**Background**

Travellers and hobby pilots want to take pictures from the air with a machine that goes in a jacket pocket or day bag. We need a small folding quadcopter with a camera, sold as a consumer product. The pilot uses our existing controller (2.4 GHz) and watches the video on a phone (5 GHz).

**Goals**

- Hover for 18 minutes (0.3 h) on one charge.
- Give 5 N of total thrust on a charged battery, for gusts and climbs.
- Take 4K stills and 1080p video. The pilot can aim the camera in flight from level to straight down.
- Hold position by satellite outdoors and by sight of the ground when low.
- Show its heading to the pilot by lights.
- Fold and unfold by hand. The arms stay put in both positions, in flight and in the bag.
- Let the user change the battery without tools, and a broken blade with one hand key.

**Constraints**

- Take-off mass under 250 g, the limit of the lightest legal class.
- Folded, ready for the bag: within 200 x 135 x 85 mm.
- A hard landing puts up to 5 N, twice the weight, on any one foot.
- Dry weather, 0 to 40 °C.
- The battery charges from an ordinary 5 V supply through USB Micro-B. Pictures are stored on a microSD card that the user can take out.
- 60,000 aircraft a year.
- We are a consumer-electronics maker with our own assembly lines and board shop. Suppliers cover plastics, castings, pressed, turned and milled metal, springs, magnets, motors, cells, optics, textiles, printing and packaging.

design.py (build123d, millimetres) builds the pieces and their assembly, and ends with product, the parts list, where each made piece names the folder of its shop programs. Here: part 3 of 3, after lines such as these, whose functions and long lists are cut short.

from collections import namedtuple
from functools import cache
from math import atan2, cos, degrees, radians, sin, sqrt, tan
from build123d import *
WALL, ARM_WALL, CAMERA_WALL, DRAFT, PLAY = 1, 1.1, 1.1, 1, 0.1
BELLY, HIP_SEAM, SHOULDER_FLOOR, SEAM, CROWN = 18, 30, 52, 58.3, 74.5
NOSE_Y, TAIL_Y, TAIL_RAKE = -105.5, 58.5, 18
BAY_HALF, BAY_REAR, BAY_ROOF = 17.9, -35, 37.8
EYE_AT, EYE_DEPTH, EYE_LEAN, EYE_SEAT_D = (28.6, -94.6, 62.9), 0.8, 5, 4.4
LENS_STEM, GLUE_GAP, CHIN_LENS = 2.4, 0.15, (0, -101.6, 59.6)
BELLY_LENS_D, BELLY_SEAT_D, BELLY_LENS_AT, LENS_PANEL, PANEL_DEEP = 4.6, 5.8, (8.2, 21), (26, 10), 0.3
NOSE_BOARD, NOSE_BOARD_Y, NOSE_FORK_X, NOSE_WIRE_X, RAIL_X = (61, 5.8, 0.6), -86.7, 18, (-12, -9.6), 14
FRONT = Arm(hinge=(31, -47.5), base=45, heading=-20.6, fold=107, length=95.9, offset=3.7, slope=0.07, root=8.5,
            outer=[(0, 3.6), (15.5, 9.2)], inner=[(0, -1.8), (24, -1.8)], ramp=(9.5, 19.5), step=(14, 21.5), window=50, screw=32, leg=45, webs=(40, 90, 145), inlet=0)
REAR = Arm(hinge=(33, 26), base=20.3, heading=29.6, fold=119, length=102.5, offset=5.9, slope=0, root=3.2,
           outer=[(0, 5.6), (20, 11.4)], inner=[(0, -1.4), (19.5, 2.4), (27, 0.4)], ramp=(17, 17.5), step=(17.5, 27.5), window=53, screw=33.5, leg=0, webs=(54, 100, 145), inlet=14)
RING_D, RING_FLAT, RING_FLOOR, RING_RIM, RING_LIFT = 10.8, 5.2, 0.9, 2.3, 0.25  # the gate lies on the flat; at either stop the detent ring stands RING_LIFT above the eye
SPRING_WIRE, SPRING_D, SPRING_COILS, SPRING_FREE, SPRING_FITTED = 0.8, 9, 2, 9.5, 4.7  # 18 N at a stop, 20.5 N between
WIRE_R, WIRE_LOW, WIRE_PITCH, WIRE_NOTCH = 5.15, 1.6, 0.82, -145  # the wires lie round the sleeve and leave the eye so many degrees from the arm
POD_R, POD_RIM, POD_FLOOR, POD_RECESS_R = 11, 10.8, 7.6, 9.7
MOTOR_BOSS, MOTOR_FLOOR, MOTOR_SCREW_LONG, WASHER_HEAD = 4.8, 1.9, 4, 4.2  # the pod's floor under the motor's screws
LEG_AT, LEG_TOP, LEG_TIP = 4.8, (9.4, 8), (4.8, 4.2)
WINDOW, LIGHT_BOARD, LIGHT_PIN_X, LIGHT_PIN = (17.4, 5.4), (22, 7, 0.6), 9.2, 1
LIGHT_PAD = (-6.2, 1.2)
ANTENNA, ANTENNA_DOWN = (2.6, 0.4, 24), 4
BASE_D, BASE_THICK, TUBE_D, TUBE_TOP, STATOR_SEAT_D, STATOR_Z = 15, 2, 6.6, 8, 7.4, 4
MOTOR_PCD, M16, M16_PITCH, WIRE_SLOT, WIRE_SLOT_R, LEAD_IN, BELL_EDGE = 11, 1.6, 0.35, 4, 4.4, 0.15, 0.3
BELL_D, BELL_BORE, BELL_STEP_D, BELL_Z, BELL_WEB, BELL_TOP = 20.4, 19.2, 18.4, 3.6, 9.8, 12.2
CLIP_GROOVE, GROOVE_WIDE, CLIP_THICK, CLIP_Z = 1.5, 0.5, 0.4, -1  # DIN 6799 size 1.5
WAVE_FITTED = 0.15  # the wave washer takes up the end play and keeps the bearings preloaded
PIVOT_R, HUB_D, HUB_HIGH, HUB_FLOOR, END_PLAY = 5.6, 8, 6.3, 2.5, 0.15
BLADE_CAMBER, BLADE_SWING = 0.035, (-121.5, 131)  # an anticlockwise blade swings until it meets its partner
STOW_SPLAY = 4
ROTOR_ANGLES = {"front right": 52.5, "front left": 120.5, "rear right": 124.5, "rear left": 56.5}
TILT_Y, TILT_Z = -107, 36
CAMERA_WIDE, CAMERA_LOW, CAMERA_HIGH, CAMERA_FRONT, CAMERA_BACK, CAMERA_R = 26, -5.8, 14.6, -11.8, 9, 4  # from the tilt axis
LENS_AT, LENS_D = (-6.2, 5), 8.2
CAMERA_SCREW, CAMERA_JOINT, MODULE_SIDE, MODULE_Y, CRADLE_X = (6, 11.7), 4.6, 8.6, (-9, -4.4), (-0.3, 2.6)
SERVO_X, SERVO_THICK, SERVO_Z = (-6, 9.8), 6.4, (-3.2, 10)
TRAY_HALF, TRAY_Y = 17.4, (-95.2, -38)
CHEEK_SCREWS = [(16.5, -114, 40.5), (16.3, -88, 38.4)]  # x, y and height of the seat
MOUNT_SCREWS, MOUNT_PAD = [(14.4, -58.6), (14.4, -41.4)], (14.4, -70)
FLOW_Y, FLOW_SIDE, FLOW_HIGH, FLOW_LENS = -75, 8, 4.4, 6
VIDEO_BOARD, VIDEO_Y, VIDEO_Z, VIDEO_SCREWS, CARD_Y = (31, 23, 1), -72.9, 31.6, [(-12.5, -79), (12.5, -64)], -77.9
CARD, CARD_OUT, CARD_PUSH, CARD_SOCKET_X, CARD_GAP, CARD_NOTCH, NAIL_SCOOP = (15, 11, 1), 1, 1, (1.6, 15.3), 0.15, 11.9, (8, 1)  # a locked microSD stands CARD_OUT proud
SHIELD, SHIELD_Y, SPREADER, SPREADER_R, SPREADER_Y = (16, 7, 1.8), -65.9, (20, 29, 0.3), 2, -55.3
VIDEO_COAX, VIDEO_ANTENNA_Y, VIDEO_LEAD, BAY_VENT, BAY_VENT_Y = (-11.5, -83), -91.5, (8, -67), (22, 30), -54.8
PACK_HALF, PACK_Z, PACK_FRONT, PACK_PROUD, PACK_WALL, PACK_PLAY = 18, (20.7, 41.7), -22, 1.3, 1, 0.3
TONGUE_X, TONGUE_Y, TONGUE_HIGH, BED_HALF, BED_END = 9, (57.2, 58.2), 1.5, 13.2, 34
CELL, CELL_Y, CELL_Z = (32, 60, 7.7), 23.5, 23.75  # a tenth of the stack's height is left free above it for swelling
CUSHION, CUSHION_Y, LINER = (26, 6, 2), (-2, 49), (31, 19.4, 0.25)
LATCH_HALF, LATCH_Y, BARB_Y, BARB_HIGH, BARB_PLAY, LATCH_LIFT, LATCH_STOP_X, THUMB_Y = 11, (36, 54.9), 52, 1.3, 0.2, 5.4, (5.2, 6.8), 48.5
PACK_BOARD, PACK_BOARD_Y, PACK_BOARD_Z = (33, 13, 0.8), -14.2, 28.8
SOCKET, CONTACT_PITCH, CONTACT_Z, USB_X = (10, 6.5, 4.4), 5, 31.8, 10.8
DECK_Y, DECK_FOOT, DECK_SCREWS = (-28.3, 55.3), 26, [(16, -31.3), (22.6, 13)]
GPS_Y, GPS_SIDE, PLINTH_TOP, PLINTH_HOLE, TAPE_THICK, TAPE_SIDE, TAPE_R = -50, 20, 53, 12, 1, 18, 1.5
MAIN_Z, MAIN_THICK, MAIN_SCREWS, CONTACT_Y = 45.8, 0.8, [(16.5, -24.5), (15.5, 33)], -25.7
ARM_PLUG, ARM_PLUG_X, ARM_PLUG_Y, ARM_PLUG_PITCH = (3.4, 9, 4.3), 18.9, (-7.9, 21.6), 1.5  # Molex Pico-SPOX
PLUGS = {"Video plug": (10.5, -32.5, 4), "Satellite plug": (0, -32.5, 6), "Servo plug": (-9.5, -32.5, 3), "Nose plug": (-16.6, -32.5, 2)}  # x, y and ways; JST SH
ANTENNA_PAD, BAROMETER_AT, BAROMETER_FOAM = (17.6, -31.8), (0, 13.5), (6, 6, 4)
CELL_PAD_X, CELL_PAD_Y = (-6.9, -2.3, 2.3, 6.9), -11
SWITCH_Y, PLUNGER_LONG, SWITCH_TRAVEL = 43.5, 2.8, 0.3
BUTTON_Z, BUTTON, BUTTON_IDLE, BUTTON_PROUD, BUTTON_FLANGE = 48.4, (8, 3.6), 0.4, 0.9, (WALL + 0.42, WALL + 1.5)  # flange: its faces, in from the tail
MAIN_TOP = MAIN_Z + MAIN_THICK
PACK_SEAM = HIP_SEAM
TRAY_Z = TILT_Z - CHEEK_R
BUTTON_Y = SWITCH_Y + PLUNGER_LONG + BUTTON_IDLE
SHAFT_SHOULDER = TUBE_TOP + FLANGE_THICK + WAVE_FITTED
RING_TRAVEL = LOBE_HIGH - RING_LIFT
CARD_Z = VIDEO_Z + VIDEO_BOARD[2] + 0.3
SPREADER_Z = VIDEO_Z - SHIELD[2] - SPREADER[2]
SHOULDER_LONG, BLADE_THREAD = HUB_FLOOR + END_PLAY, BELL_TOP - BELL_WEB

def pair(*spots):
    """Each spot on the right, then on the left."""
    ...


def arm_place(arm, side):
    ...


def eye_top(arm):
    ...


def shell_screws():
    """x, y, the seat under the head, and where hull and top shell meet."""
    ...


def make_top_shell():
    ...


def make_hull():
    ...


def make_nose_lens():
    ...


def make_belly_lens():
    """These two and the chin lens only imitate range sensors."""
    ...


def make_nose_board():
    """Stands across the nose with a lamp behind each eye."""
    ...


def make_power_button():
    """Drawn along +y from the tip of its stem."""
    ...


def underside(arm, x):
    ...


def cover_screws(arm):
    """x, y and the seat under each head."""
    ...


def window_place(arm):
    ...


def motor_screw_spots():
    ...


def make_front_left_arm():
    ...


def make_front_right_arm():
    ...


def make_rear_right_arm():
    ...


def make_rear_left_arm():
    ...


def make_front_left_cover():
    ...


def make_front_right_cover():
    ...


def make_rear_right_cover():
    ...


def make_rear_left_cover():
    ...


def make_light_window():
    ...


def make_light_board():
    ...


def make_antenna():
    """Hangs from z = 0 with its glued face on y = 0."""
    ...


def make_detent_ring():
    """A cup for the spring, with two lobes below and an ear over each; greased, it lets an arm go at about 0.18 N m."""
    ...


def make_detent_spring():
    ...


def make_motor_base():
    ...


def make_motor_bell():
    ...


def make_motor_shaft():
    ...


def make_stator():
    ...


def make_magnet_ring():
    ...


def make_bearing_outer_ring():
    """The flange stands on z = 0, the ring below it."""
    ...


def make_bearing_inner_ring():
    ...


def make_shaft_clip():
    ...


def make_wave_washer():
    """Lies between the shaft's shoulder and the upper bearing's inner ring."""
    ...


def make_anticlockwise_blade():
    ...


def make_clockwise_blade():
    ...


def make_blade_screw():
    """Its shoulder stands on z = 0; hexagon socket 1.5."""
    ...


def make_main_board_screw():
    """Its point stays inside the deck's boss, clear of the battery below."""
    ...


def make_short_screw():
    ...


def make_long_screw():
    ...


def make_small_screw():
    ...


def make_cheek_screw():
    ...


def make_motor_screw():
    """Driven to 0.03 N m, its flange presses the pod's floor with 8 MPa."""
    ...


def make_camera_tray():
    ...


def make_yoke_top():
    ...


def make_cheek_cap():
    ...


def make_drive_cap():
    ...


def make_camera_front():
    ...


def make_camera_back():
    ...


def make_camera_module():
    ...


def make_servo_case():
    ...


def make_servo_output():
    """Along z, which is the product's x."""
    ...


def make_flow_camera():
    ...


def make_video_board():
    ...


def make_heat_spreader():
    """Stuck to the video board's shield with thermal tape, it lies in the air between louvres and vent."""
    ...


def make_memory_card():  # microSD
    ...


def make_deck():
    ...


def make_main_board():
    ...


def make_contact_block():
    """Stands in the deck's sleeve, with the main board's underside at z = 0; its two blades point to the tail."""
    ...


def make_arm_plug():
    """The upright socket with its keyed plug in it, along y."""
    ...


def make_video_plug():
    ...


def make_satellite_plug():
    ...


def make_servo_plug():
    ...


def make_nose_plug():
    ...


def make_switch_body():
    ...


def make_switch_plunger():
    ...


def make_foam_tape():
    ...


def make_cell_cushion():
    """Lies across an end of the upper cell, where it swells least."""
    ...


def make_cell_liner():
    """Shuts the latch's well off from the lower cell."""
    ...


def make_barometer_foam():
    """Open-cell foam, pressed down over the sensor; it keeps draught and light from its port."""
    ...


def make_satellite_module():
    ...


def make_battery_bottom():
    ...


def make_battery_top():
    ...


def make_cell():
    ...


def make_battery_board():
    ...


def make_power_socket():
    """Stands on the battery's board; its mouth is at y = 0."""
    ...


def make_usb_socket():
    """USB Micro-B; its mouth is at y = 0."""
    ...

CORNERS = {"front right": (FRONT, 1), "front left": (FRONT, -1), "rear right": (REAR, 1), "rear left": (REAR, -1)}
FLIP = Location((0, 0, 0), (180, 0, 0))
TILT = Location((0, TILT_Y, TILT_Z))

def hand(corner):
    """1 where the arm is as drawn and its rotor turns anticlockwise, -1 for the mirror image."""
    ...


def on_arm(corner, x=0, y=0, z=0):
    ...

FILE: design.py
def motor_at(corner, z=0):
    arm = CORNERS[corner][0]
    return on_arm(corner, arm.length, arm.offset, POD_FLOOR + z)


def rotor_at(corner):
    return Location(motor_at(corner).position, (0, 0, ROTOR_ANGLES[corner]))


def pivot_at(corner, k, z=0):
    return rotor_at(corner) * Rot(0, 0, 180 * k) * Pos(PIVOT_R, 0, BELL_TOP + z)


def window_at(corner):
    arm = CORNERS[corner][0]
    return on_arm(corner, *window_place(arm).position) * Rot(0, window_place(arm).orientation.Y, 0)


def bearings_at(corner):
    return [motor_at(corner, TUBE_TOP), motor_at(corner) * FLIP]


def antenna_at(corner):
    """On the inner wall of the leg, which leans in toward the tip."""
    lean = degrees(atan2((LEG_TOP[1] - LEG_TIP[1]) / 2, FRONT.leg + 2 - 2 * ARM_WALL))
    return on_arm(corner, FRONT.length + LEG_AT, FRONT.offset, 2) * Pos(0, LEG_TOP[1] / 2 - ARM_WALL) * Rot(-lean, 0, 0) * Pos(0, 0, -ANTENNA_DOWN)


def arm_pin(corner, k):
    """Pin k of an arm's plug on the main board: 0, 2 and 4 for its motor, 1 and 3 for its light."""
    arm, side = CORNERS[corner]
    return side * ARM_PLUG_X, ARM_PLUG_Y[arm is REAR] + (k - 2) * ARM_PLUG_PITCH


def over_hinge(corner, z):
    arm, side = CORNERS[corner]
    return Location((side * arm.hinge[0], arm.hinge[1], eye_top(arm) + z))


if __name__ == "__main__":
    board_screw, short_screw, long_screw, small_screw, motor_screw = make_main_board_screw(), make_short_screw(), make_long_screw(), make_small_screw(), make_motor_screw()
    nose_lens, belly_lens, window, light_board, detent_ring = make_nose_lens(), make_belly_lens(), make_light_window(), make_light_board(), make_detent_ring()
    base, bell, shaft, stator, magnets, clip = make_motor_base(), make_motor_bell(), make_motor_shaft(), make_stator(), make_magnet_ring(), make_shaft_clip()
    outer_ring, inner_ring, blade_screw, cell = make_bearing_outer_ring(), make_bearing_inner_ring(), make_blade_screw(), make_cell()
    clockwise, anticlockwise, antenna, cheek_screw = make_clockwise_blade(), make_anticlockwise_blade(), make_antenna(), make_cheek_screw()
    spring, wave_washer, arm_plug, cushion = make_detent_spring(), make_wave_washer(), make_arm_plug(), make_cell_cushion()
    board_top, screw_seats = PACK_BOARD_Z + PACK_BOARD[2], [Pos(x, y, seat) * FLIP for x, y, seat, joint in shell_screws()]
    assembly = Compound(children=[
        Location() * make_hull(),  # Hull-1
        Location() * make_top_shell(),  # Top shell-1
        *[place * long_screw for place in screw_seats[:2] + screw_seats[-2:]],  # Shell screw
        *[place * long_screw for place in screw_seats[2:-2]],  # Hinge screw
        *[place * nose_lens for place in (*[Location(at, (90, 0, 0)) for at in pair(EYE_AT)], Pos(*CHIN_LENS) * FLIP)],  # Nose lens
        *[Pos(x, y, BELLY + 0.8) * FLIP * belly_lens for x, y in pair(BELLY_LENS_AT)],  # Belly lens
        Pos(0, BUTTON_Y, BUTTON_Z) * make_power_button(),  # Power button-1
        on_arm("front right") * make_front_right_arm(),  # Front right arm-1
        on_arm("front left") * make_front_left_arm(),  # Front left arm-1
        on_arm("rear right") * make_rear_right_arm(),  # Rear right arm-1
        on_arm("rear left") * make_rear_left_arm(),  # Rear left arm-1
        on_arm("front right") * make_front_right_cover(),  # Front right cover-1
        on_arm("front left") * make_front_left_cover(),  # Front left cover-1
        on_arm("rear right") * make_rear_right_cover(),  # Rear right cover-1
        on_arm("rear left") * make_rear_left_cover(),  # Rear left cover-1
        *[on_arm(c, *spot) * FLIP * short_screw for c, (arm, side) in CORNERS.items() for spot in cover_screws(arm)],  # Cover screw
        *[window_at(c) * window for c in CORNERS],  # Light window
        *[window_at(c) * Pos(0, 0, 2 * ARM_WALL + LIGHT_BOARD[2]) * FLIP * light_board for c in CORNERS],  # Light board
        Pos(0, NOSE_BOARD_Y, EYE_AT[2]) * Rot(90, 0, 0) * make_nose_board(),  # Nose board-1
        antenna_at("front right") * antenna,  # Antenna-1
        Pos(-ANTENNA[2] / 2, VIDEO_ANTENNA_Y, TRAY_Z + WALL) * Rot(-90, 0, 0) * Rot(0, -90, 0) * antenna,  # Antenna-2
        *[over_hinge(c, RING_LIFT) * detent_ring for c in CORNERS],  # Detent ring
        *[over_hinge(c, RING_LIFT + RING_FLOOR) * spring for c in CORNERS],  # Detent spring
        *[motor_at(c) * base for c in CORNERS],  # Motor base
        *[motor_at(c) * stator for c in CORNERS],  # Stator
        *[motor_at(c, -MOTOR_FLOOR) * Pos(x, y) * FLIP * motor_screw for c in CORNERS for x, y in motor_screw_spots()],  # Motor screw
        *[place * outer_ring for c in CORNERS for place in bearings_at(c)],  # Bearing outer ring
        *[place * inner_ring for c in CORNERS for place in bearings_at(c)],  # Bearing inner ring
        *[rotor_at(c) * shaft for c in CORNERS],  # Motor shaft
        *[rotor_at(c) * Pos(0, 0, SHAFT_SHOULDER - WAVE_FITTED) * wave_washer for c in CORNERS],  # Wave washer
        *[rotor_at(c) * Pos(0, 0, CLIP_Z) * clip for c in CORNERS],  # Shaft clip
        *[rotor_at(c) * bell for c in CORNERS],  # Motor bell
        *[rotor_at(c) * magnets for c in CORNERS],  # Magnet ring
        *[pivot_at(c, k, 0.05) * clockwise for c in CORNERS if hand(c) < 0 for k in (0, 1)],  # Clockwise blade
        *[pivot_at(c, k, 0.05) * anticlockwise for c in CORNERS if hand(c) > 0 for k in (0, 1)],  # Anticlockwise blade
        *[pivot_at(c, k) * blade_screw for c in CORNERS for k in (0, 1)],  # Blade screw
        Location() * make_camera_tray(),  # Camera tray-1
        Location() * make_yoke_top(),  # Yoke top-1
        *[Pos(*spot) * cheek_screw for spot in pair(*CHEEK_SCREWS)],  # Cheek screw
        *[Pos(x, y, BAY_ROOF + WALL) * long_screw for x, y in pair(*MOUNT_SCREWS)],  # Mount screw
        TILT * Rot(0, 90, 0) * make_drive_cap(),  # Drive cap-1
        TILT * Rot(0, -90, 0) * make_cheek_cap(),  # Cheek cap-1
        TILT * make_camera_front(),  # Camera front-1
        TILT * make_camera_back(),  # Camera back-1
        *[TILT * Pos(x, CAMERA_JOINT + CAMERA_WALL, z) * Rot(-90, 0, 0) * small_screw for x, z in pair(CAMERA_SCREW)],  # Camera screw
        TILT * make_camera_module(),  # Camera module-1
        TILT * make_servo_case(),  # Servo case-1
        TILT * Rot(0, 90, 0) * make_servo_output(),  # Servo output-1
        Pos(0, FLOW_Y, TRAY_Z + WALL) * make_flow_camera(),  # Flow camera-1
        Pos(0, VIDEO_Y, VIDEO_Z) * make_video_board(),  # Video board-1
        *[Pos(x, y, VIDEO_Z + VIDEO_BOARD[2]) * small_screw for x, y in VIDEO_SCREWS],  # Video board screw
        Pos(0, SPREADER_Y, SPREADER_Z) * make_heat_spreader(),  # Heat spreader-1
        Pos(TRAY_HALF + CARD_OUT - CARD[0] / 2, CARD_Y, CARD_Z) * make_memory_card(),  # Memory card-1
        Location() * make_deck(),  # Deck-1
        *[Pos(x, y, DECK_FOOT + WALL) * short_screw for x, y in pair(*DECK_SCREWS)],  # Deck screw
        Pos(0, 0, MAIN_Z) * make_main_board(),  # Main board-1
        *[Pos(x, y, MAIN_TOP) * board_screw for x, y in pair(*MAIN_SCREWS)],  # Main board screw
        Pos(0, CONTACT_Y, MAIN_Z) * make_contact_block(),  # Contact block-1
        Pos(*PLUGS["Video plug"][:2], MAIN_TOP) * make_video_plug(),  # Video plug-1
        Pos(*PLUGS["Satellite plug"][:2], MAIN_TOP) * make_satellite_plug(),  # Satellite plug-1
        Pos(*PLUGS["Servo plug"][:2], MAIN_TOP) * make_servo_plug(),  # Servo plug-1
        Pos(*PLUGS["Nose plug"][:2], MAIN_TOP) * make_nose_plug(),  # Nose plug-1
        *[Pos(*arm_pin(c, 2), MAIN_TOP) * arm_plug for c in CORNERS],  # Arm plug
        Pos(*BAROMETER_AT, MAIN_TOP) * make_barometer_foam(),  # Barometer foam-1
        Pos(0, SWITCH_Y, MAIN_TOP) * make_switch_body(),  # Switch body-1
        Pos(0, SWITCH_Y, MAIN_TOP) * make_switch_plunger(),  # Switch plunger-1
        Pos(0, GPS_Y, PLINTH_TOP) * make_foam_tape(),  # Foam tape-1
        Pos(0, GPS_Y, PLINTH_TOP + TAPE_THICK) * make_satellite_module(),  # Satellite module-1
        Location() * make_battery_bottom(),  # Battery bottom-1
        Location() * make_battery_top(),  # Battery top-1
        *[Pos(0, CELL_Y, CELL_Z + k * CELL[2]) * cell for k in (0, 1)],  # Cell
        *[Pos(0, y, CELL_Z + 2 * CELL[2]) * cushion for y in CUSHION_Y],  # Cell cushion
        Pos(0, BED_END + PLAY + LINER[1] / 2, CELL_Z - LINER[2]) * make_cell_liner(),  # Cell liner-1
        Pos(0, PACK_BOARD_Y, PACK_BOARD_Z) * make_battery_board(),  # Battery board-1
        Pos(0, PACK_FRONT, board_top) * make_power_socket(),  # Power socket-1
        Pos(USB_X, PACK_FRONT + 0.3, board_top) * make_usb_socket(),  # USB socket-1
    ])

    def copies(name, first, count=1):
        return [f"{name}-{first + k}" for k in range(count)]

    def spot(place):
        return [round(v, 3) for v in place.position]

    def way(place, direction):
        return [round(v, 4) for v in (place * Pos(*direction)).position - place.position]

    def made(names, material="ABS", finish="#4b4c4f plastic"):
        return {name: {"folder": name.lower().replace(" ", "_"), "material": material, "finish": finish} for name in names}

    def bought(name, material, finish, grams, **more):
        return {"bought": name, "material": material, "finish": finish, "grams": grams, **more}

    def tapped(d, pitch, spots, low, high):
        return [{"male": False, "d": d, "pitch": pitch, "from": [x, y, low], "to": [x, y, high]} for x, y in spots]

    UP, DOWN, AFT, AHEAD = [0, 0, 1], [0, 0, -1], [0, 1, 0], [0, -1, 0]
    put = lambda names, direction, travel: {"put": names if isinstance(names, list) else [names], "from": direction, "travel": travel}

    BEARING, SERVO = "flanged ball bearing MF52ZZ 2x5x2.5", "micro servo 2 g without ears, 5 V, 0.015 N m, gears 200:1, potentiometer, splined output 2.8 x 2.8"
    # The motors are wound for these blades: at full throttle on a fresh pack they stay within their peak current.
    MOTOR = "frameless brushless motor, wound stator 15.4 x 4 of 9 slots and steel rotor ring with 12 magnets N35SH, 1700 rpm/V, 7.4 V 3.3 A"
    SWITCH = "side-push tact switch 4.6 x 3.5, through-hole with two anchor legs, 12 V 50 mA, 1.6 N"
    pieces = {
        **made(["Hull", "Top shell", "Deck", "Power button", "Battery bottom", "Battery top", "Camera tray", "Yoke top", "Camera front", "Camera back"]),
        **made([f"{c.capitalize()} {part}" for c in CORNERS for part in ("arm", "cover")]),
        **made(["Drive cap", "Cheek cap"], finish="#5c5d60 plastic"),
        **made(["Clockwise blade", "Anticlockwise blade"], "PA6-GF30", "#58595c plastic"),
        **made(["Nose lens"], "PC", "#17181c plastic"),  # smoked, so that the eyes' lamps shine through
        **made(["Belly lens"], "PC", "clear"),
        **made(["Light window"], "PC", "white plastic"),
        **made(["Detent ring"], "acetal (POM)", "white plastic"),
        **made(["Foam tape", "Cell cushion", "Barometer foam"], "foam", "black foam"),
        **made(["Cell liner"], "PET", "black plastic"),
        **made(["Detent spring"], "spring steel", "steel"),
        **made(["Heat spreader"], "aluminium 1050-H14", "aluminium"),
        "Main board": {"folder": "main_board", "material": "FR4", "finish": "green"},
        "Light board": {"folder": "light_board", "material": "FR4", "finish": "white"},
        "Nose board": {"folder": "nose_board", "material": "FR4", "finish": "white"},
        "Battery board": {"folder": "battery_board", "material": "FR4", "finish": "green"},
        "Motor base": {"folder": "motor_base", "material": "aluminium 6061-T6", "finish": "aluminium", "threads": tapped(M16, M16_PITCH, motor_screw_spots(), 0, BASE_THICK)},
        "Motor bell": {"folder": "motor_bell", "material": "aluminium 6061-T6", "finish": "aluminium", "threads": tapped(M16, M16_PITCH, pair((PIVOT_R, 0)), BELL_WEB, BELL_TOP)},
        "Motor shaft": {"folder": "motor_shaft", "material": "stainless steel 420", "finish": "steel"},
        "Blade screw": {"folder": "blade_screw", "material": "bolt steel 23MnB4", "finish": "blackened steel",
                        "threads": [{"male": True, "d": M16, "pitch": M16_PITCH, "from": [0, 0, 0], "to": [0, 0, -BLADE_THREAD]}]},
        "Stator": bought(MOTOR, "electrical steel M270-35A", "copper", 3.35),
        "Magnet ring": bought(MOTOR, "steel", "steel", 1.8),
        "Bearing outer ring": bought(BEARING, "bearing steel 100Cr6", "steel", 0.17),
        "Bearing inner ring": bought(BEARING, "bearing steel 100Cr6", "steel", 0.07),
        "Shaft clip": {"bought": "DIN6799 1.5"},
        "Wave washer": bought("wave spring washer 2.1 x 3.1 x 0.05, 0.4 high when free, 0.7 N at 0.15", "spring steel", "steel", 0.002),
        "Motor screw": bought("washer-head screw M1.6 x 4, flange 4.2, with a dry locking patch", "steel", "zinc steel", 0.13,
                              threads=[{"male": True, "d": M16, "pitch": M16_PITCH, "from": [0, 0, 0], "to": [0, 0, -MOTOR_SCREW_LONG]}]),
        **{name: {"bought": "TAPPING 1.7x8", "finish": "blackened steel"} for name in ("Hinge screw", "Shell screw")},
        **{name: {"bought": "TAPPING 1.7x5"} for name in ("Cover screw", "Deck screw")},
        "Main board screw": {"bought": "TAPPING 1.7x4"},
        "Mount screw": {"bought": "TAPPING 1.7x8"},
        "Cheek screw": {"bought": "TAPPING 1.4x8", "finish": "blackened steel"},
        **{name: {"bought": "TAPPING 1.4x5"} for name in ("Camera screw", "Video board screw")},
        "Camera module": bought("camera module 4K still, 1080p video, M7 lens, 3.3 V 0.4 W", "PC", "black plastic", 1),
        "Servo case": bought(SERVO, "ABS", "black plastic", 1.8),
        "Servo output": bought(SERVO, "acetal (POM)", "white plastic", 0.2),
        "Flow camera": bought("optical flow camera module 8 x 8, 3.3 V 0.1 W", "PC", "black plastic", 0.5),
        "Video board": bought("5 GHz Wi-Fi video module with push-push microSD socket and antenna socket, 5 V 1.5 W", "FR4", "green plastic", 3),
        "Antenna": bought("printed strip antenna 2.4 and 5 GHz, self-adhesive", "FR4", "black plastic", 0.1),
        "Memory card": bought("microSD card", "ABS", "black plastic", 0.25),
        "Satellite module": bought("GNSS receiver module with 18 x 18 x 2 patch antenna and compass, 3.3 V 0.15 W", "ceramic", "#cdb79a plastic", 4.7),
        "Contact block": bought("battery blade connector, 2 poles, 5 mm pitch, 15 A", "PA6", "black plastic", 1.2),
        "Power socket": bought("battery blade socket, 2 poles, 5 mm pitch, 15 A", "PA6", "black plastic", 0.6),
        "USB socket": bought("USB Micro-B socket, 5 V 1 A", "stainless steel 304", "steel", 0.25),
        **{name: bought(f"JST SH socket and plug, {ways} poles, 1 A", "PA6", "white plastic", 0.15) for name, (x, y, ways) in PLUGS.items()},
        "Arm plug": bought("Molex Pico-SPOX keyed socket and plug, 5 poles, 1.5 pitch, 3.5 A", "PA6", "white plastic", 0.4),
        "Switch body": bought(SWITCH, "PA6", "black plastic", 0.1),
        "Switch plunger": bought(SWITCH, "PA6", "black plastic", 0.01),
        "Cell": bought("lithium-polymer pouch cell 773260, 3.7 V 1600 mAh 15 C", "aluminium", "aluminium", 27),
    }

    plugs = [*(f"{name}-1" for name in PLUGS), *copies("Arm plug", 1, 4)]
    bodies = {
        "frame": ["Hull-1"],
        "camera": ["Camera front-1", "Camera back-1", "Camera module-1", "Servo case-1", *copies("Camera screw", 1, 2)],
        "battery": ["Battery bottom-1", "Battery top-1", "Battery board-1", "Power socket-1", "USB socket-1", *copies("Cell", 1, 2), *copies("Cell cushion", 1, 2), "Cell liner-1"],
        "card": ["Memory card-1"],
        "button": ["Power button-1"],
        "plunger": ["Switch plunger-1"],
    }
    joins = [
        *[[lens_copy, "Top shell-1", "glue"] for lens_copy in copies("Nose lens", 1, 2)],
        *[[lens_copy, "Hull-1", "glue"] for lens_copy in ["Nose lens-3", *copies("Belly lens", 1, 2)]],
        ["Nose board-1", "Hull-1", "glue"], ["Flow camera-1", "Camera tray-1", "glue"], ["Camera module-1", "Camera front-1", "glue"],
        ["Foam tape-1", "Deck-1", "glue"], ["Satellite module-1", "Foam tape-1", "glue"], ["Barometer foam-1", "Main board-1", "glue"],
        ["Heat spreader-1", "Video board-1", "glue"], ["Antenna-2", "Camera tray-1", "glue"],
        *[[part, "Main board-1", "solder"] for part in ("Contact block-1", "Switch body-1", *plugs)],  # only a plug's socket is soldered, the plug pulls out
        *[[f"{name}-1", "Battery board-1", "solder"] for name in ("Power socket", "USB socket")],
        ["Battery top-1", "Battery bottom-1", "weld"],  # ultrasonic
        *[[part, "Battery bottom-1", "glue"] for part in ("Cell-1", "Cell liner-1")], *[[other, "Cell-2", "glue"] for other in ["Cell-1", *copies("Cell cushion", 1, 2)]],
    ]
    joints = [
        {"name": "camera tilt", "type": "hinge", "on": "frame", "moves": "camera", "at": spot(TILT), "axis": [1, 0, 0], "range": [-10, 90]},
        {"name": "battery", "type": "slide", "on": "frame", "moves": "battery", "at": [0, TAIL_Y, PACK_SEAM], "axis": AFT, "range": [0, 82], "comes_out": True, "after": {"latch": LATCH_LIFT}},
        {"name": "card", "type": "slide", "on": "frame", "moves": "card", "at": [0, CARD_Y, VIDEO_Z], "axis": [1, 0, 0], "range": [-CARD_PUSH, 18], "comes_out": True},
        {"name": "button", "type": "slide", "on": "frame", "moves": "button", "at": [0, BUTTON_Y, BUTTON_Z], "axis": AHEAD, "range": [0, BUTTON_IDLE + SWITCH_TRAVEL]},
        {"name": "switch", "type": "slide", "on": "frame", "moves": "plunger", "at": [0, SWITCH_Y, BUTTON_Z], "axis": AHEAD, "range": [0, SWITCH_TRAVEL]},
    ]
    stops = [
        {"joint": "battery", "at": 0, "between": ["Battery top-1", "Deck-1"]},
        {"joint": "card", "at": -CARD_PUSH, "between": ["Memory card-1", "Video board-1"]},
        {"joint": "button", "at": 0, "between": ["Power button-1", "Top shell-1"]},
        {"joint": "button", "at": BUTTON_IDLE + SWITCH_TRAVEL, "between": ["Power button-1", "Deck-1"]},
        {"joint": "switch", "at": SWITCH_TRAVEL, "between": ["Switch plunger-1", "Switch body-1"]},
    ]
    followers, springs = [{"joint": "switch", "between": ["Switch plunger-1", "Power button-1"], "toward": -1}], []
    drives = [{"joint": "camera tilt", "by": ["Servo output-1", "Servo case-1"], "rated": 0.006, "peak": 0.015, "speed": 60}]
    arm_steps, blade_steps, stowed, folded = [], [], {}, {}

    for k, (corner, (arm, side)) in enumerate(CORNERS.items()):
        n, name, turn = k + 1, corner.capitalize(), hand(corner)
        shell, cover = f"{name} arm-1", f"{name} cover-1"
        outers, inners = copies("Bearing outer ring", 2 * k + 1, 2), copies("Bearing inner ring", 2 * k + 1, 2)
        blades = copies("Anticlockwise blade" if turn > 0 else "Clockwise blade", 1 + 2 * (arm is REAR), 2)
        motor_screws, screws, blade_screws = copies("Motor screw", 3 * k + 1, 3), copies("Cover screw", 3 * k + 1, 3), copies("Blade screw", 2 * k + 1, 2)
        antennas, detent = ["Antenna-1"] * (corner == "front right"), f"Detent ring-{n}"
        bodies[f"{corner} arm"] = [*antennas, shell, cover, f"Light window-{n}", f"Light board-{n}", f"Motor base-{n}", f"Stator-{n}", *outers, *motor_screws, *screws]
        bodies[f"{corner} rotor"] = [f"Motor bell-{n}", f"Magnet ring-{n}", f"Motor shaft-{n}", f"Shaft clip-{n}", f"Wave washer-{n}", *inners, *blade_screws]
        bodies[f"{corner} detent"] = [detent]
        joins += [[f"Stator-{n}", f"Motor base-{n}", "glue"], [f"Magnet ring-{n}", f"Motor bell-{n}", "glue"], [f"Motor shaft-{n}", f"Motor bell-{n}", "press"],
                  *[[ring, f"Motor base-{n}", "press"] for ring in outers], *[[strip, cover, "glue"] for strip in antennas]]
        joins += [[screw, f"Motor bell-{n}", "glue"] for screw in blade_screws]  # thread locker, which a key undoes
        joins += [[screw, f"Motor base-{n}", "glue"] for screw in motor_screws]  # their dry locking patch, which doesn't harm ABS

        # For folding, the hub is turned across the arm and both blades are swung back along it.
        heading = arm_place(arm, side).orientation.Z
        stow = {f"{corner} rotor": round((heading + 90 - ROTOR_ANGLES[corner]) % 360, 1), f"{corner} blade 1": 90 - turn * STOW_SPLAY, f"{corner} blade 2": -90 - turn * STOW_SPLAY}
        stowed |= stow
        folded[f"{corner} fold"] = arm.fold
        swing = sorted(turn * end for end in BLADE_SWING)
        joints += [
            {"name": f"{corner} fold", "type": "hinge", "on": "frame", "moves": f"{corner} arm", "at": spot(on_arm(corner, z=arm.root)), "axis": [0, 0, -turn], "range": [0, arm.fold],
             "holds_by": [detent, shell], "after": stow},
            {"name": f"{corner} detent", "type": "slide", "on": "frame", "moves": f"{corner} detent", "at": spot(over_hinge(corner, RING_LIFT)), "axis": UP, "range": [0, RING_TRAVEL]},
            {"name": f"{corner} rotor", "type": "hinge", "on": f"{corner} arm", "moves": f"{corner} rotor", "at": spot(motor_at(corner)), "axis": UP},
        ]
        followers.append({"joint": f"{corner} detent", "between": [detent, shell], "toward": -1})
        springs.append({"copy": f"Detent spring-{n}", "from": [f"{corner} detent", spot(over_hinge(corner, RING_LIFT + RING_FLOOR))],
                        "to": ["frame", spot(over_hinge(corner, RING_LIFT + RING_FLOOR + SPRING_FITTED))]})
        for b, blade in enumerate(blades):
            bodies[f"{corner} blade {b + 1}"] = [blade]
            joints.append({"name": f"{corner} blade {b + 1}", "type": "hinge", "on": f"{corner} rotor", "moves": f"{corner} blade {b + 1}", "at": spot(pivot_at(corner, b)), "axis": UP,
                           "range": swing, "holds_by": "load"})
            stops += [{"joint": f"{corner} blade {b + 1}", "at": end, "between": blades} for end in swing]
        stops += [{"joint": f"{corner} fold", "at": end, "between": [shell, "Top shell-1"]} for end in (0, arm.fold)]
        # With these blades it hovers at 5,400 rpm and 7.3 mN m, the front pair at 8; the peak torque gives 7,700 rpm and twice the weight in thrust.
        drives.append({"joint": f"{corner} rotor", "by": [f"Stator-{n}", f"Magnet ring-{n}"], "rated": 0.009, "peak": 0.015, "speed": 46000})

        arm_steps += [
            {"group": f"{corner} bell", "steps": [{"put": [f"Motor bell-{n}"]}, put(f"Motor shaft-{n}", DOWN, 18), put(f"Magnet ring-{n}", DOWN, 14)]},
            {"group": f"{corner} motor", "steps": [
                {"put": [f"Motor base-{n}"]}, put([outers[0], inners[0]], UP, 6), put([outers[1], inners[1]], DOWN, 6), put(f"Stator-{n}", UP, 10), put(f"Wave washer-{n}", UP, 6),
                put(f"@{corner} bell", UP, 16), put(f"Shaft clip-{n}", way(rotor_at(corner), (-1, 0, 0)), 12)]},
            {"group": f"{corner} cover", "steps": [{"put": [cover]}, put(f"Light window-{n}", UP, 8), put(f"Light board-{n}", way(window_at(corner), UP), 8),
                                                    *[put(strip, way(antenna_at(corner), UP), 32) for strip in antennas]]},
            {"group": f"{corner} arm", "steps": [{"put": [shell]}, put(f"@{corner} motor", UP, 15), put(motor_screws, DOWN, 14), put(f"@{corner} cover", DOWN, 20), put(screws, DOWN, 10)]},
            put(f"@{corner} arm", UP, 28), put(detent, UP, 10), put(f"Detent spring-{n}", UP, 10),
        ]
        blade_steps += [put(blades, UP, 12), put(blade_screws, UP, 12)]

    for joint in joints:  # the rear arms fold first
        if joint["name"] in ("front right fold", "front left fold"):
            rear = joint["name"].replace("front", "rear")
            joint["after"] = {**{j: v for j, v in stowed.items() if j.startswith(rear[:-5])}, rear: REAR.fold, **joint["after"]}

    order = [
        {"put": ["Hull-1"]},
        put(["Nose lens-3", *copies("Belly lens", 1, 2)], DOWN, 8),
        put("Nose board-1", UP, 10),
        {"group": "camera", "steps": [
            {"put": ["Camera front-1"]}, put("Camera module-1", AFT, 18), put(["Servo case-1", "Servo output-1"], AFT, 14), put("Camera back-1", AFT, 14),
            put(copies("Camera screw", 1, 2), AFT, 12), put("Drive cap-1", [1, 0, 0], 14)]},
        {"group": "video board", "steps": [{"put": ["Video board-1"]}, put("Heat spreader-1", DOWN, 6)]},
        {"group": "camera unit", "steps": [
            {"put": ["Camera tray-1"]}, put(["Flow camera-1", "Antenna-2"], UP, 14), put("@video board", UP, 12), put(copies("Video board screw", 1, 2), UP, 10),
            put("@camera", UP, 20), put("Cheek cap-1", UP, 20), put("Yoke top-1", UP, 20), put(copies("Cheek screw", 1, 4), UP, 16), put("Memory card-1", [1, 0, 0], 20)]},
        {"put": ["@camera unit"], "from": DOWN, "travel": 35},
        put(copies("Mount screw", 1, 4), UP, 30),
        put("Deck-1", UP, 40),
        put(copies("Deck screw", 1, 4), UP, 40),
        {"group": "main board", "steps": [{"put": ["Main board-1"]}, put("Contact block-1", DOWN, 6), put(plugs, UP, 6), put(["Switch body-1", "Switch plunger-1"], UP, 6),
                                          put("Barometer foam-1", UP, 6)]},
        put("@main board", UP, 36),
        put(copies("Main board screw", 1, 4), UP, 20),
        put("Foam tape-1", UP, 15),
        put("Satellite module-1", UP, 15),
        *arm_steps,
        {"group": "top shell", "steps": [
            {"put": ["Top shell-1"]}, put(copies("Nose lens", 1, 2), AHEAD, 12), put("Power button-1", AHEAD, 12)]},
        put("@top shell", UP, 45),
        put([*copies("Shell screw", 1, 4), *copies("Hinge screw", 1, 4)], DOWN, 25),
        *blade_steps,
        {"group": "battery board", "steps": [{"put": ["Battery board-1"]}, put(["Power socket-1", "USB socket-1"], UP, 6)]},
        {"group": "battery", "steps": [{"put": ["Battery bottom-1"]}, put("Cell liner-1", UP, 12), put("Cell-1", UP, 12), put("Cell-2", UP, 12), put(copies("Cell cushion", 1, 2), UP, 6),
                                       put("@battery board", UP, 12), put("Battery top-1", UP, 22)]},
        put("@battery", AFT, 86),
    ]

    # Rails: VBAT, 7.4 V and 14 A peak from the two cells through the battery board's 20 A fuse and protection and the contact block; the
    #   thumb pad keeps the pack from going in upside down. VSW, 0.8 A, behind the power switch, which the button latches and the firmware drops;
    #   +5V, 1 A, from a step-down converter on VSW; +3V3, 0.2 A, from a regulator on +5V. Pull-downs hold every bridge off without +3V3 and in reset.
    # Each rotor: a three-phase bridge on VBAT, 3.3 A peak, which reads the back-EMF; three 26 AWG wires through its arm and hinge to the arm's plug. No brakes or encoders.
    # Lights: +5V, 30 mA a board, two 30 AWG wires from each arm's plug and from the nose plug.
    # Tilt servo with its potentiometer: +5V, 0.3 A, and a timer output; three cores through the left trunnion to the servo plug.
    # Video board: +5V, 0.4 A, and a serial line; four wires to the video plug. It feeds the camera through the left trunnion and the flow camera by a ribbon.
    # Satellite module with compass: +3V3, 50 mA, serial and I2C; six cores to the satellite plug. Gyro and barometer sit on the main board.
    # An arm's crimped contacts are clicked into its plug once the wires are threaded; every plug is pushed home from above before the top shell goes on.
    # Antennas: 0.81 coaxial leads, the control radio's from the main board into the right leg, the video radio's within the camera tray, plugged before its lid goes on.
    def lead(d, colour, *runs):
        """A cable through runs of (body, points); at each point it follows the arc through its neighbours."""
        names, spots = zip(*[(body, Vector(*point)) for body, points in runs for point in points])
        chords = [b - a for a, b in zip(spots, spots[1:])]
        ways = [(a.normalized() * b.length + b.normalized() * a.length).normalized() for a, b in zip(chords, chords[1:])] or [chords[0].normalized()]
        ends = [chord.normalized() * 2 * chord.normalized().dot(inner) - inner for chord, inner in ((chords[0], ways[0]), (chords[-1], ways[-1]))]
        ways = [ends[0], *ways[:len(spots) - 2], ends[1]]
        return {"d": d, "finish": f"{colour} plastic", "through": [[body, [round(v, 2) for v in at], [round(v, 3) for v in to]] for body, at, to in zip(names, spots, ways)]}

    def through_arm(corner, level, start):
        """From the points in start, past the screw boss and round the hinge's sleeve; the wires lie one above the other."""
        arm, rise = CORNERS[corner][0], WIRE_PITCH * level
        neck = lambda x: (x, sum(a[1] + (b[1] - a[1]) * x / b[0] for a, b in (arm.outer[:2], arm.inner[:2])) / 2, arm.root + WIRE_LOW + rise)
        eye = lambda r, angle: (r * cos(radians(angle)), r * sin(radians(angle)), arm.root + WIRE_LOW + rise)
        boss = [(x, arm.offset + aside, underside(arm, x) + 4.4 + rise) for x, aside in ((arm.screw + 1, 2.9), (arm.screw - 4, 2.6))]
        points = [*start, *boss, neck(15), neck(11), eye(7.4, arm.inlet + 17), eye(5.6, arm.inlet + 6), *[eye(WIRE_R, angle) for angle in (arm.inlet - 18, -42, -70, WIRE_NOTCH + 48, WIRE_NOTCH + 24)],
                  eye(6.3, WIRE_NOTCH - 1), eye(8.5, WIRE_NOTCH - 5)]
        return f"{corner} arm", [on_arm(corner, *point).position for point in points]

    def over_light(arm, level):
        return [(x, arm.offset, underside(arm, x) + 4.4 + WIRE_PITCH * level) for x in (arm.window + LIGHT_PIN_X + 3, arm.window, arm.window - LIGHT_PIN_X)]

    def to_plug(corner, level, k):
        """A loose bight, long enough for the folded arm."""
        (arm, side), (x, y), bend = CORNERS[corner], arm_pin(corner, k), 2.7
        z, top = arm.base + arm.root + WIRE_LOW + WIRE_PITCH * level, MAIN_TOP + ARM_PLUG[2] + 1
        arch = lambda way, start: [(x + way * bend * (1 + cos(radians(a))), y, top + bend * sin(radians(a))) for a in range(start, 181, 30)]
        if arm is FRONT:
            return "frame", [(side * 21.8, -36.6, z + 1), (side * 16.4, -32.4, z + 4.5), (side * 8.5, -28, z + 5), (side * 3, y - 11, z + 4.5), (side * 2.5, y - 1, z + 3),
                             (side * 6.5, y + 3, top + 5), (side * 12, y + 1, top + 3.4), *arch(-side, 90)]
        return "frame", [(side * 26.4, 12, z + 1), (side * 24, 4.8, z + 4), (side * 22.6, 5, 35.5 + 0.6 * level), (side * 23.8, y - 6, 39.8), (side * 24.3, y - 1.2, 43), (side * 24.3, y, 47.5), *arch(side, 0)]

    cables = []
    for corner, (arm, side) in CORNERS.items():
        for k, colour in enumerate(("black", "red")):
            x, y = arm.window + LIGHT_PAD[0], arm.offset + hand(corner) * (1 - 2 * k) * LIGHT_PAD[1]
            top = lambda x: underside(arm, x) + 2 * ARM_WALL + LIGHT_BOARD[2]
            cables.append(lead(0.55, colour, through_arm(corner, k, [(x, y, top(x) + 0.25), (x - 3.4, y, top(x - 3.4) + 0.8 + 0.4 * k)]), to_plug(corner, k, 2 * k + 1)))
        for k, colour in enumerate(("black", "red", "white")):
            x, y = arm.length - 7, arm.offset + k - 1
            drop = [(x, y, POD_FLOOR + 3.6), (x, y, POD_FLOOR - 0.8), (x - 3, y, 3.9), (x - 8, y, 4.4 + 0.4 * k)]
            cables.append(lead(0.8, colour, through_arm(corner, k + 3, drop + over_light(arm, k + 3)), to_plug(corner, k + 3, 2 * k)))
        if corner == "front right":
            x, y, z = arm.length + LEG_AT, arm.offset, arm.base + arm.root + WIRE_LOW + 2 * WIRE_PITCH
            leg_way = [(x, y + hand(corner) * 1.9, -3), (x - 0.4, y + hand(corner) * 1.4, 0.2), (x - 4, y, 2.6), (x - 13, y, 2.3), (x - 21, y, 3)]
            radio = [(22.6, -35.6, z - 0.4), (20.4, -29, z - 0.4), (18.6, -19, z + 0.8), (17.8, -14, 54), (17.6, -17.5, 50), (17.6, -24, 49.2), (17.6, -28, 48.4), (*ANTENNA_PAD, MAIN_TOP + 1.3)]
            cables.append(lead(0.81, "grey", through_arm(corner, 2, leg_way + over_light(arm, 2)), ("frame", radio)))

    plug = lambda name: (*PLUGS[name][:2], MAIN_TOP + 6.3)
    tilting = lambda *points: ("camera", [(x, TILT_Y + y, TILT_Z + z) for x, y, z in points])
    cheek = lambda z, low: [(-16.9, TILT_Y + 3.4, TILT_Z + z), (-17.2, TILT_Y + 9, (TILT_Z + z + low) / 2), (-15.2, -92.4, low), (-12, -89.4, low)]
    video_top = VIDEO_Z + VIDEO_BOARD[2]
    video_way = [(*VIDEO_LEAD, video_top), (*VIDEO_LEAD, 40), (12.5, -64.5, 47.5), (14, -54, 54), (13.4, -43, 58.5), (11.5, -35.2, 57.6), plug("Video plug")]
    cables += [
        lead(1, "black", tilting((-8.4, MODULE_Y[1], 4.6), (-8.7, -1.9, 2.2), (-11.5, -0.7, -0.3), (-14.4, 0, -0.7)), ("frame", [*cheek(-0.9, 33.3), (-9.6, -83, video_top + 0.5)])),
        lead(1, "brown", tilting((SERVO_X[0], 0, 1), (-10.5, -0.3, 1), (-14.4, 0, 0.7)), ("frame", [
            *cheek(0.4, 34.6), (-9.6, -82, 34.6), (-9.4, -74, 33.9), (-9, -69, 35), (-9, -66.6, 40.5), (-13.2, -64, 47), (-14, -54, 53), (-13, -42, 57.5), (-10.6, -35, 57), plug("Servo plug")])),
        *[lead(0.6, colour, ("frame", [(x + 0.7 * k, y, z) for x, y, z in video_way])) for k, colour in zip((-1.5, -0.5, 0.5, 1.5), ("red", "black", "white", "yellow"))],
        lead(1.2, "black", ("frame", [(0, GPS_Y + GPS_SIDE / 2, PLINTH_TOP + 3.2), (0, -35.2, PLINTH_TOP + 3.2), plug("Satellite plug")])),
        lead(0.3, "orange", ("frame", [(-FLOW_SIDE / 2, FLOW_Y, 29.6), (-8, FLOW_Y, 29.8), (-10.5, FLOW_Y, VIDEO_Z)])),
        lead(0.81, "grey", ("frame", [(-10, VIDEO_ANTENNA_Y, TRAY_Z + WALL + ANTENNA[1]), (-11.2, -89.6, 29.4), (-12, -87, 32.4), (VIDEO_COAX[0], VIDEO_COAX[1] - 1, video_top + 0.7)])),
    ]
    for k, colour in enumerate(("black", "red")):
        (x, y, z), aside = plug("Nose plug"), k - 0.5
        start = [(NOSE_WIRE_X[k], NOSE_BOARD_Y + back, EYE_AT[2] - drop) for back, drop in ((0, 0), (4, 0.5))]
        cables.append(lead(0.55, colour, ("frame", [*start, (2 * k - 15, -74, 58.5), (x + aside, -62, 53), (x + aside, -44, 53), (x + aside, y - 2.5, z + 2.4), (x + aside, y, z)])))
    for k, x in enumerate(CELL_PAD_X):  # the cells in series: the lower one's two tabs, then the upper one's
        y, z = CELL_Y - CELL[1] / 2, board_top + 0.8
        tab = [(x, y, z), (x, CELL_PAD_Y, z)] if k < 2 else [(x, y, z + 4.5), (x, y - 3.4, z + 2.9), (x, CELL_PAD_Y - 0.5, board_top)]
        cables.append(lead(1.6, ("black", "red")[k % 2], ("battery", tab)))

    spin = lambda turns: {f"{corner} rotor": 360 * turns * hand(corner) for corner in CORNERS}
    parked = {joint: angle + (360 * 8 * hand(joint[:-6]) if joint.endswith("rotor") else 0) for joint, angle in stowed.items()}
    show = [
        {"light": True, "move": {**spin(4), "camera tilt": 90}, "seconds": 1.6, "steady": True},
        {"move": {**spin(8), "camera tilt": 0}, "seconds": 1.6, "steady": True},
        {"move": parked, "seconds": 1},
        {"move": {joint: angle for joint, angle in folded.items() if joint.startswith("rear")}, "seconds": 1},
        {"move": {joint: angle for joint, angle in folded.items() if joint.startswith("front")}, "seconds": 1},
    ]

    product = {
        "name": "Folding camera quadcopter",
        "yearly": 60000,
        "pieces": pieces,
        "bodies": bodies,
        "joins": joins,
        "joints": joints,
        "stops": stops,
        "followers": followers,
        "springs": springs,
        "limbs": [{"name": "latch", "of": "Battery bottom-1", "box": [[-LATCH_HALF - 0.5, LATCH_Y[0], BELLY], [LATCH_HALF + 0.5, LATCH_Y[1] + 0.5, PACK_Z[0] + PACK_WALL + 0.3]],
                   "at": [0, LATCH_Y[0], PACK_Z[0] + PACK_WALL / 2], "axis": [1, 0, 0], "range": [0, LATCH_LIFT]}],
        "drives": drives,
        "tools": [{"on": "Camera module-1", "at": [LENS_AT[0], TILT_Y + CAMERA_FRONT, TILT_Z + LENS_AT[1]], "payload_kg": 0}],
        "balances": True,
        "cables": cables,
        "order": order,
        "show": show,
        "spec": {
            "grams": 235, "volts": 7.4, "watts": 31, "run_hours": 0.3,
            "loads": [{"on": f"Motor bell-{k + 1}", "newtons": 1.25, "way": UP, "at": spot(motor_at(corner, BELL_TOP))} for k, corner in enumerate(CORNERS)],
        },
    }
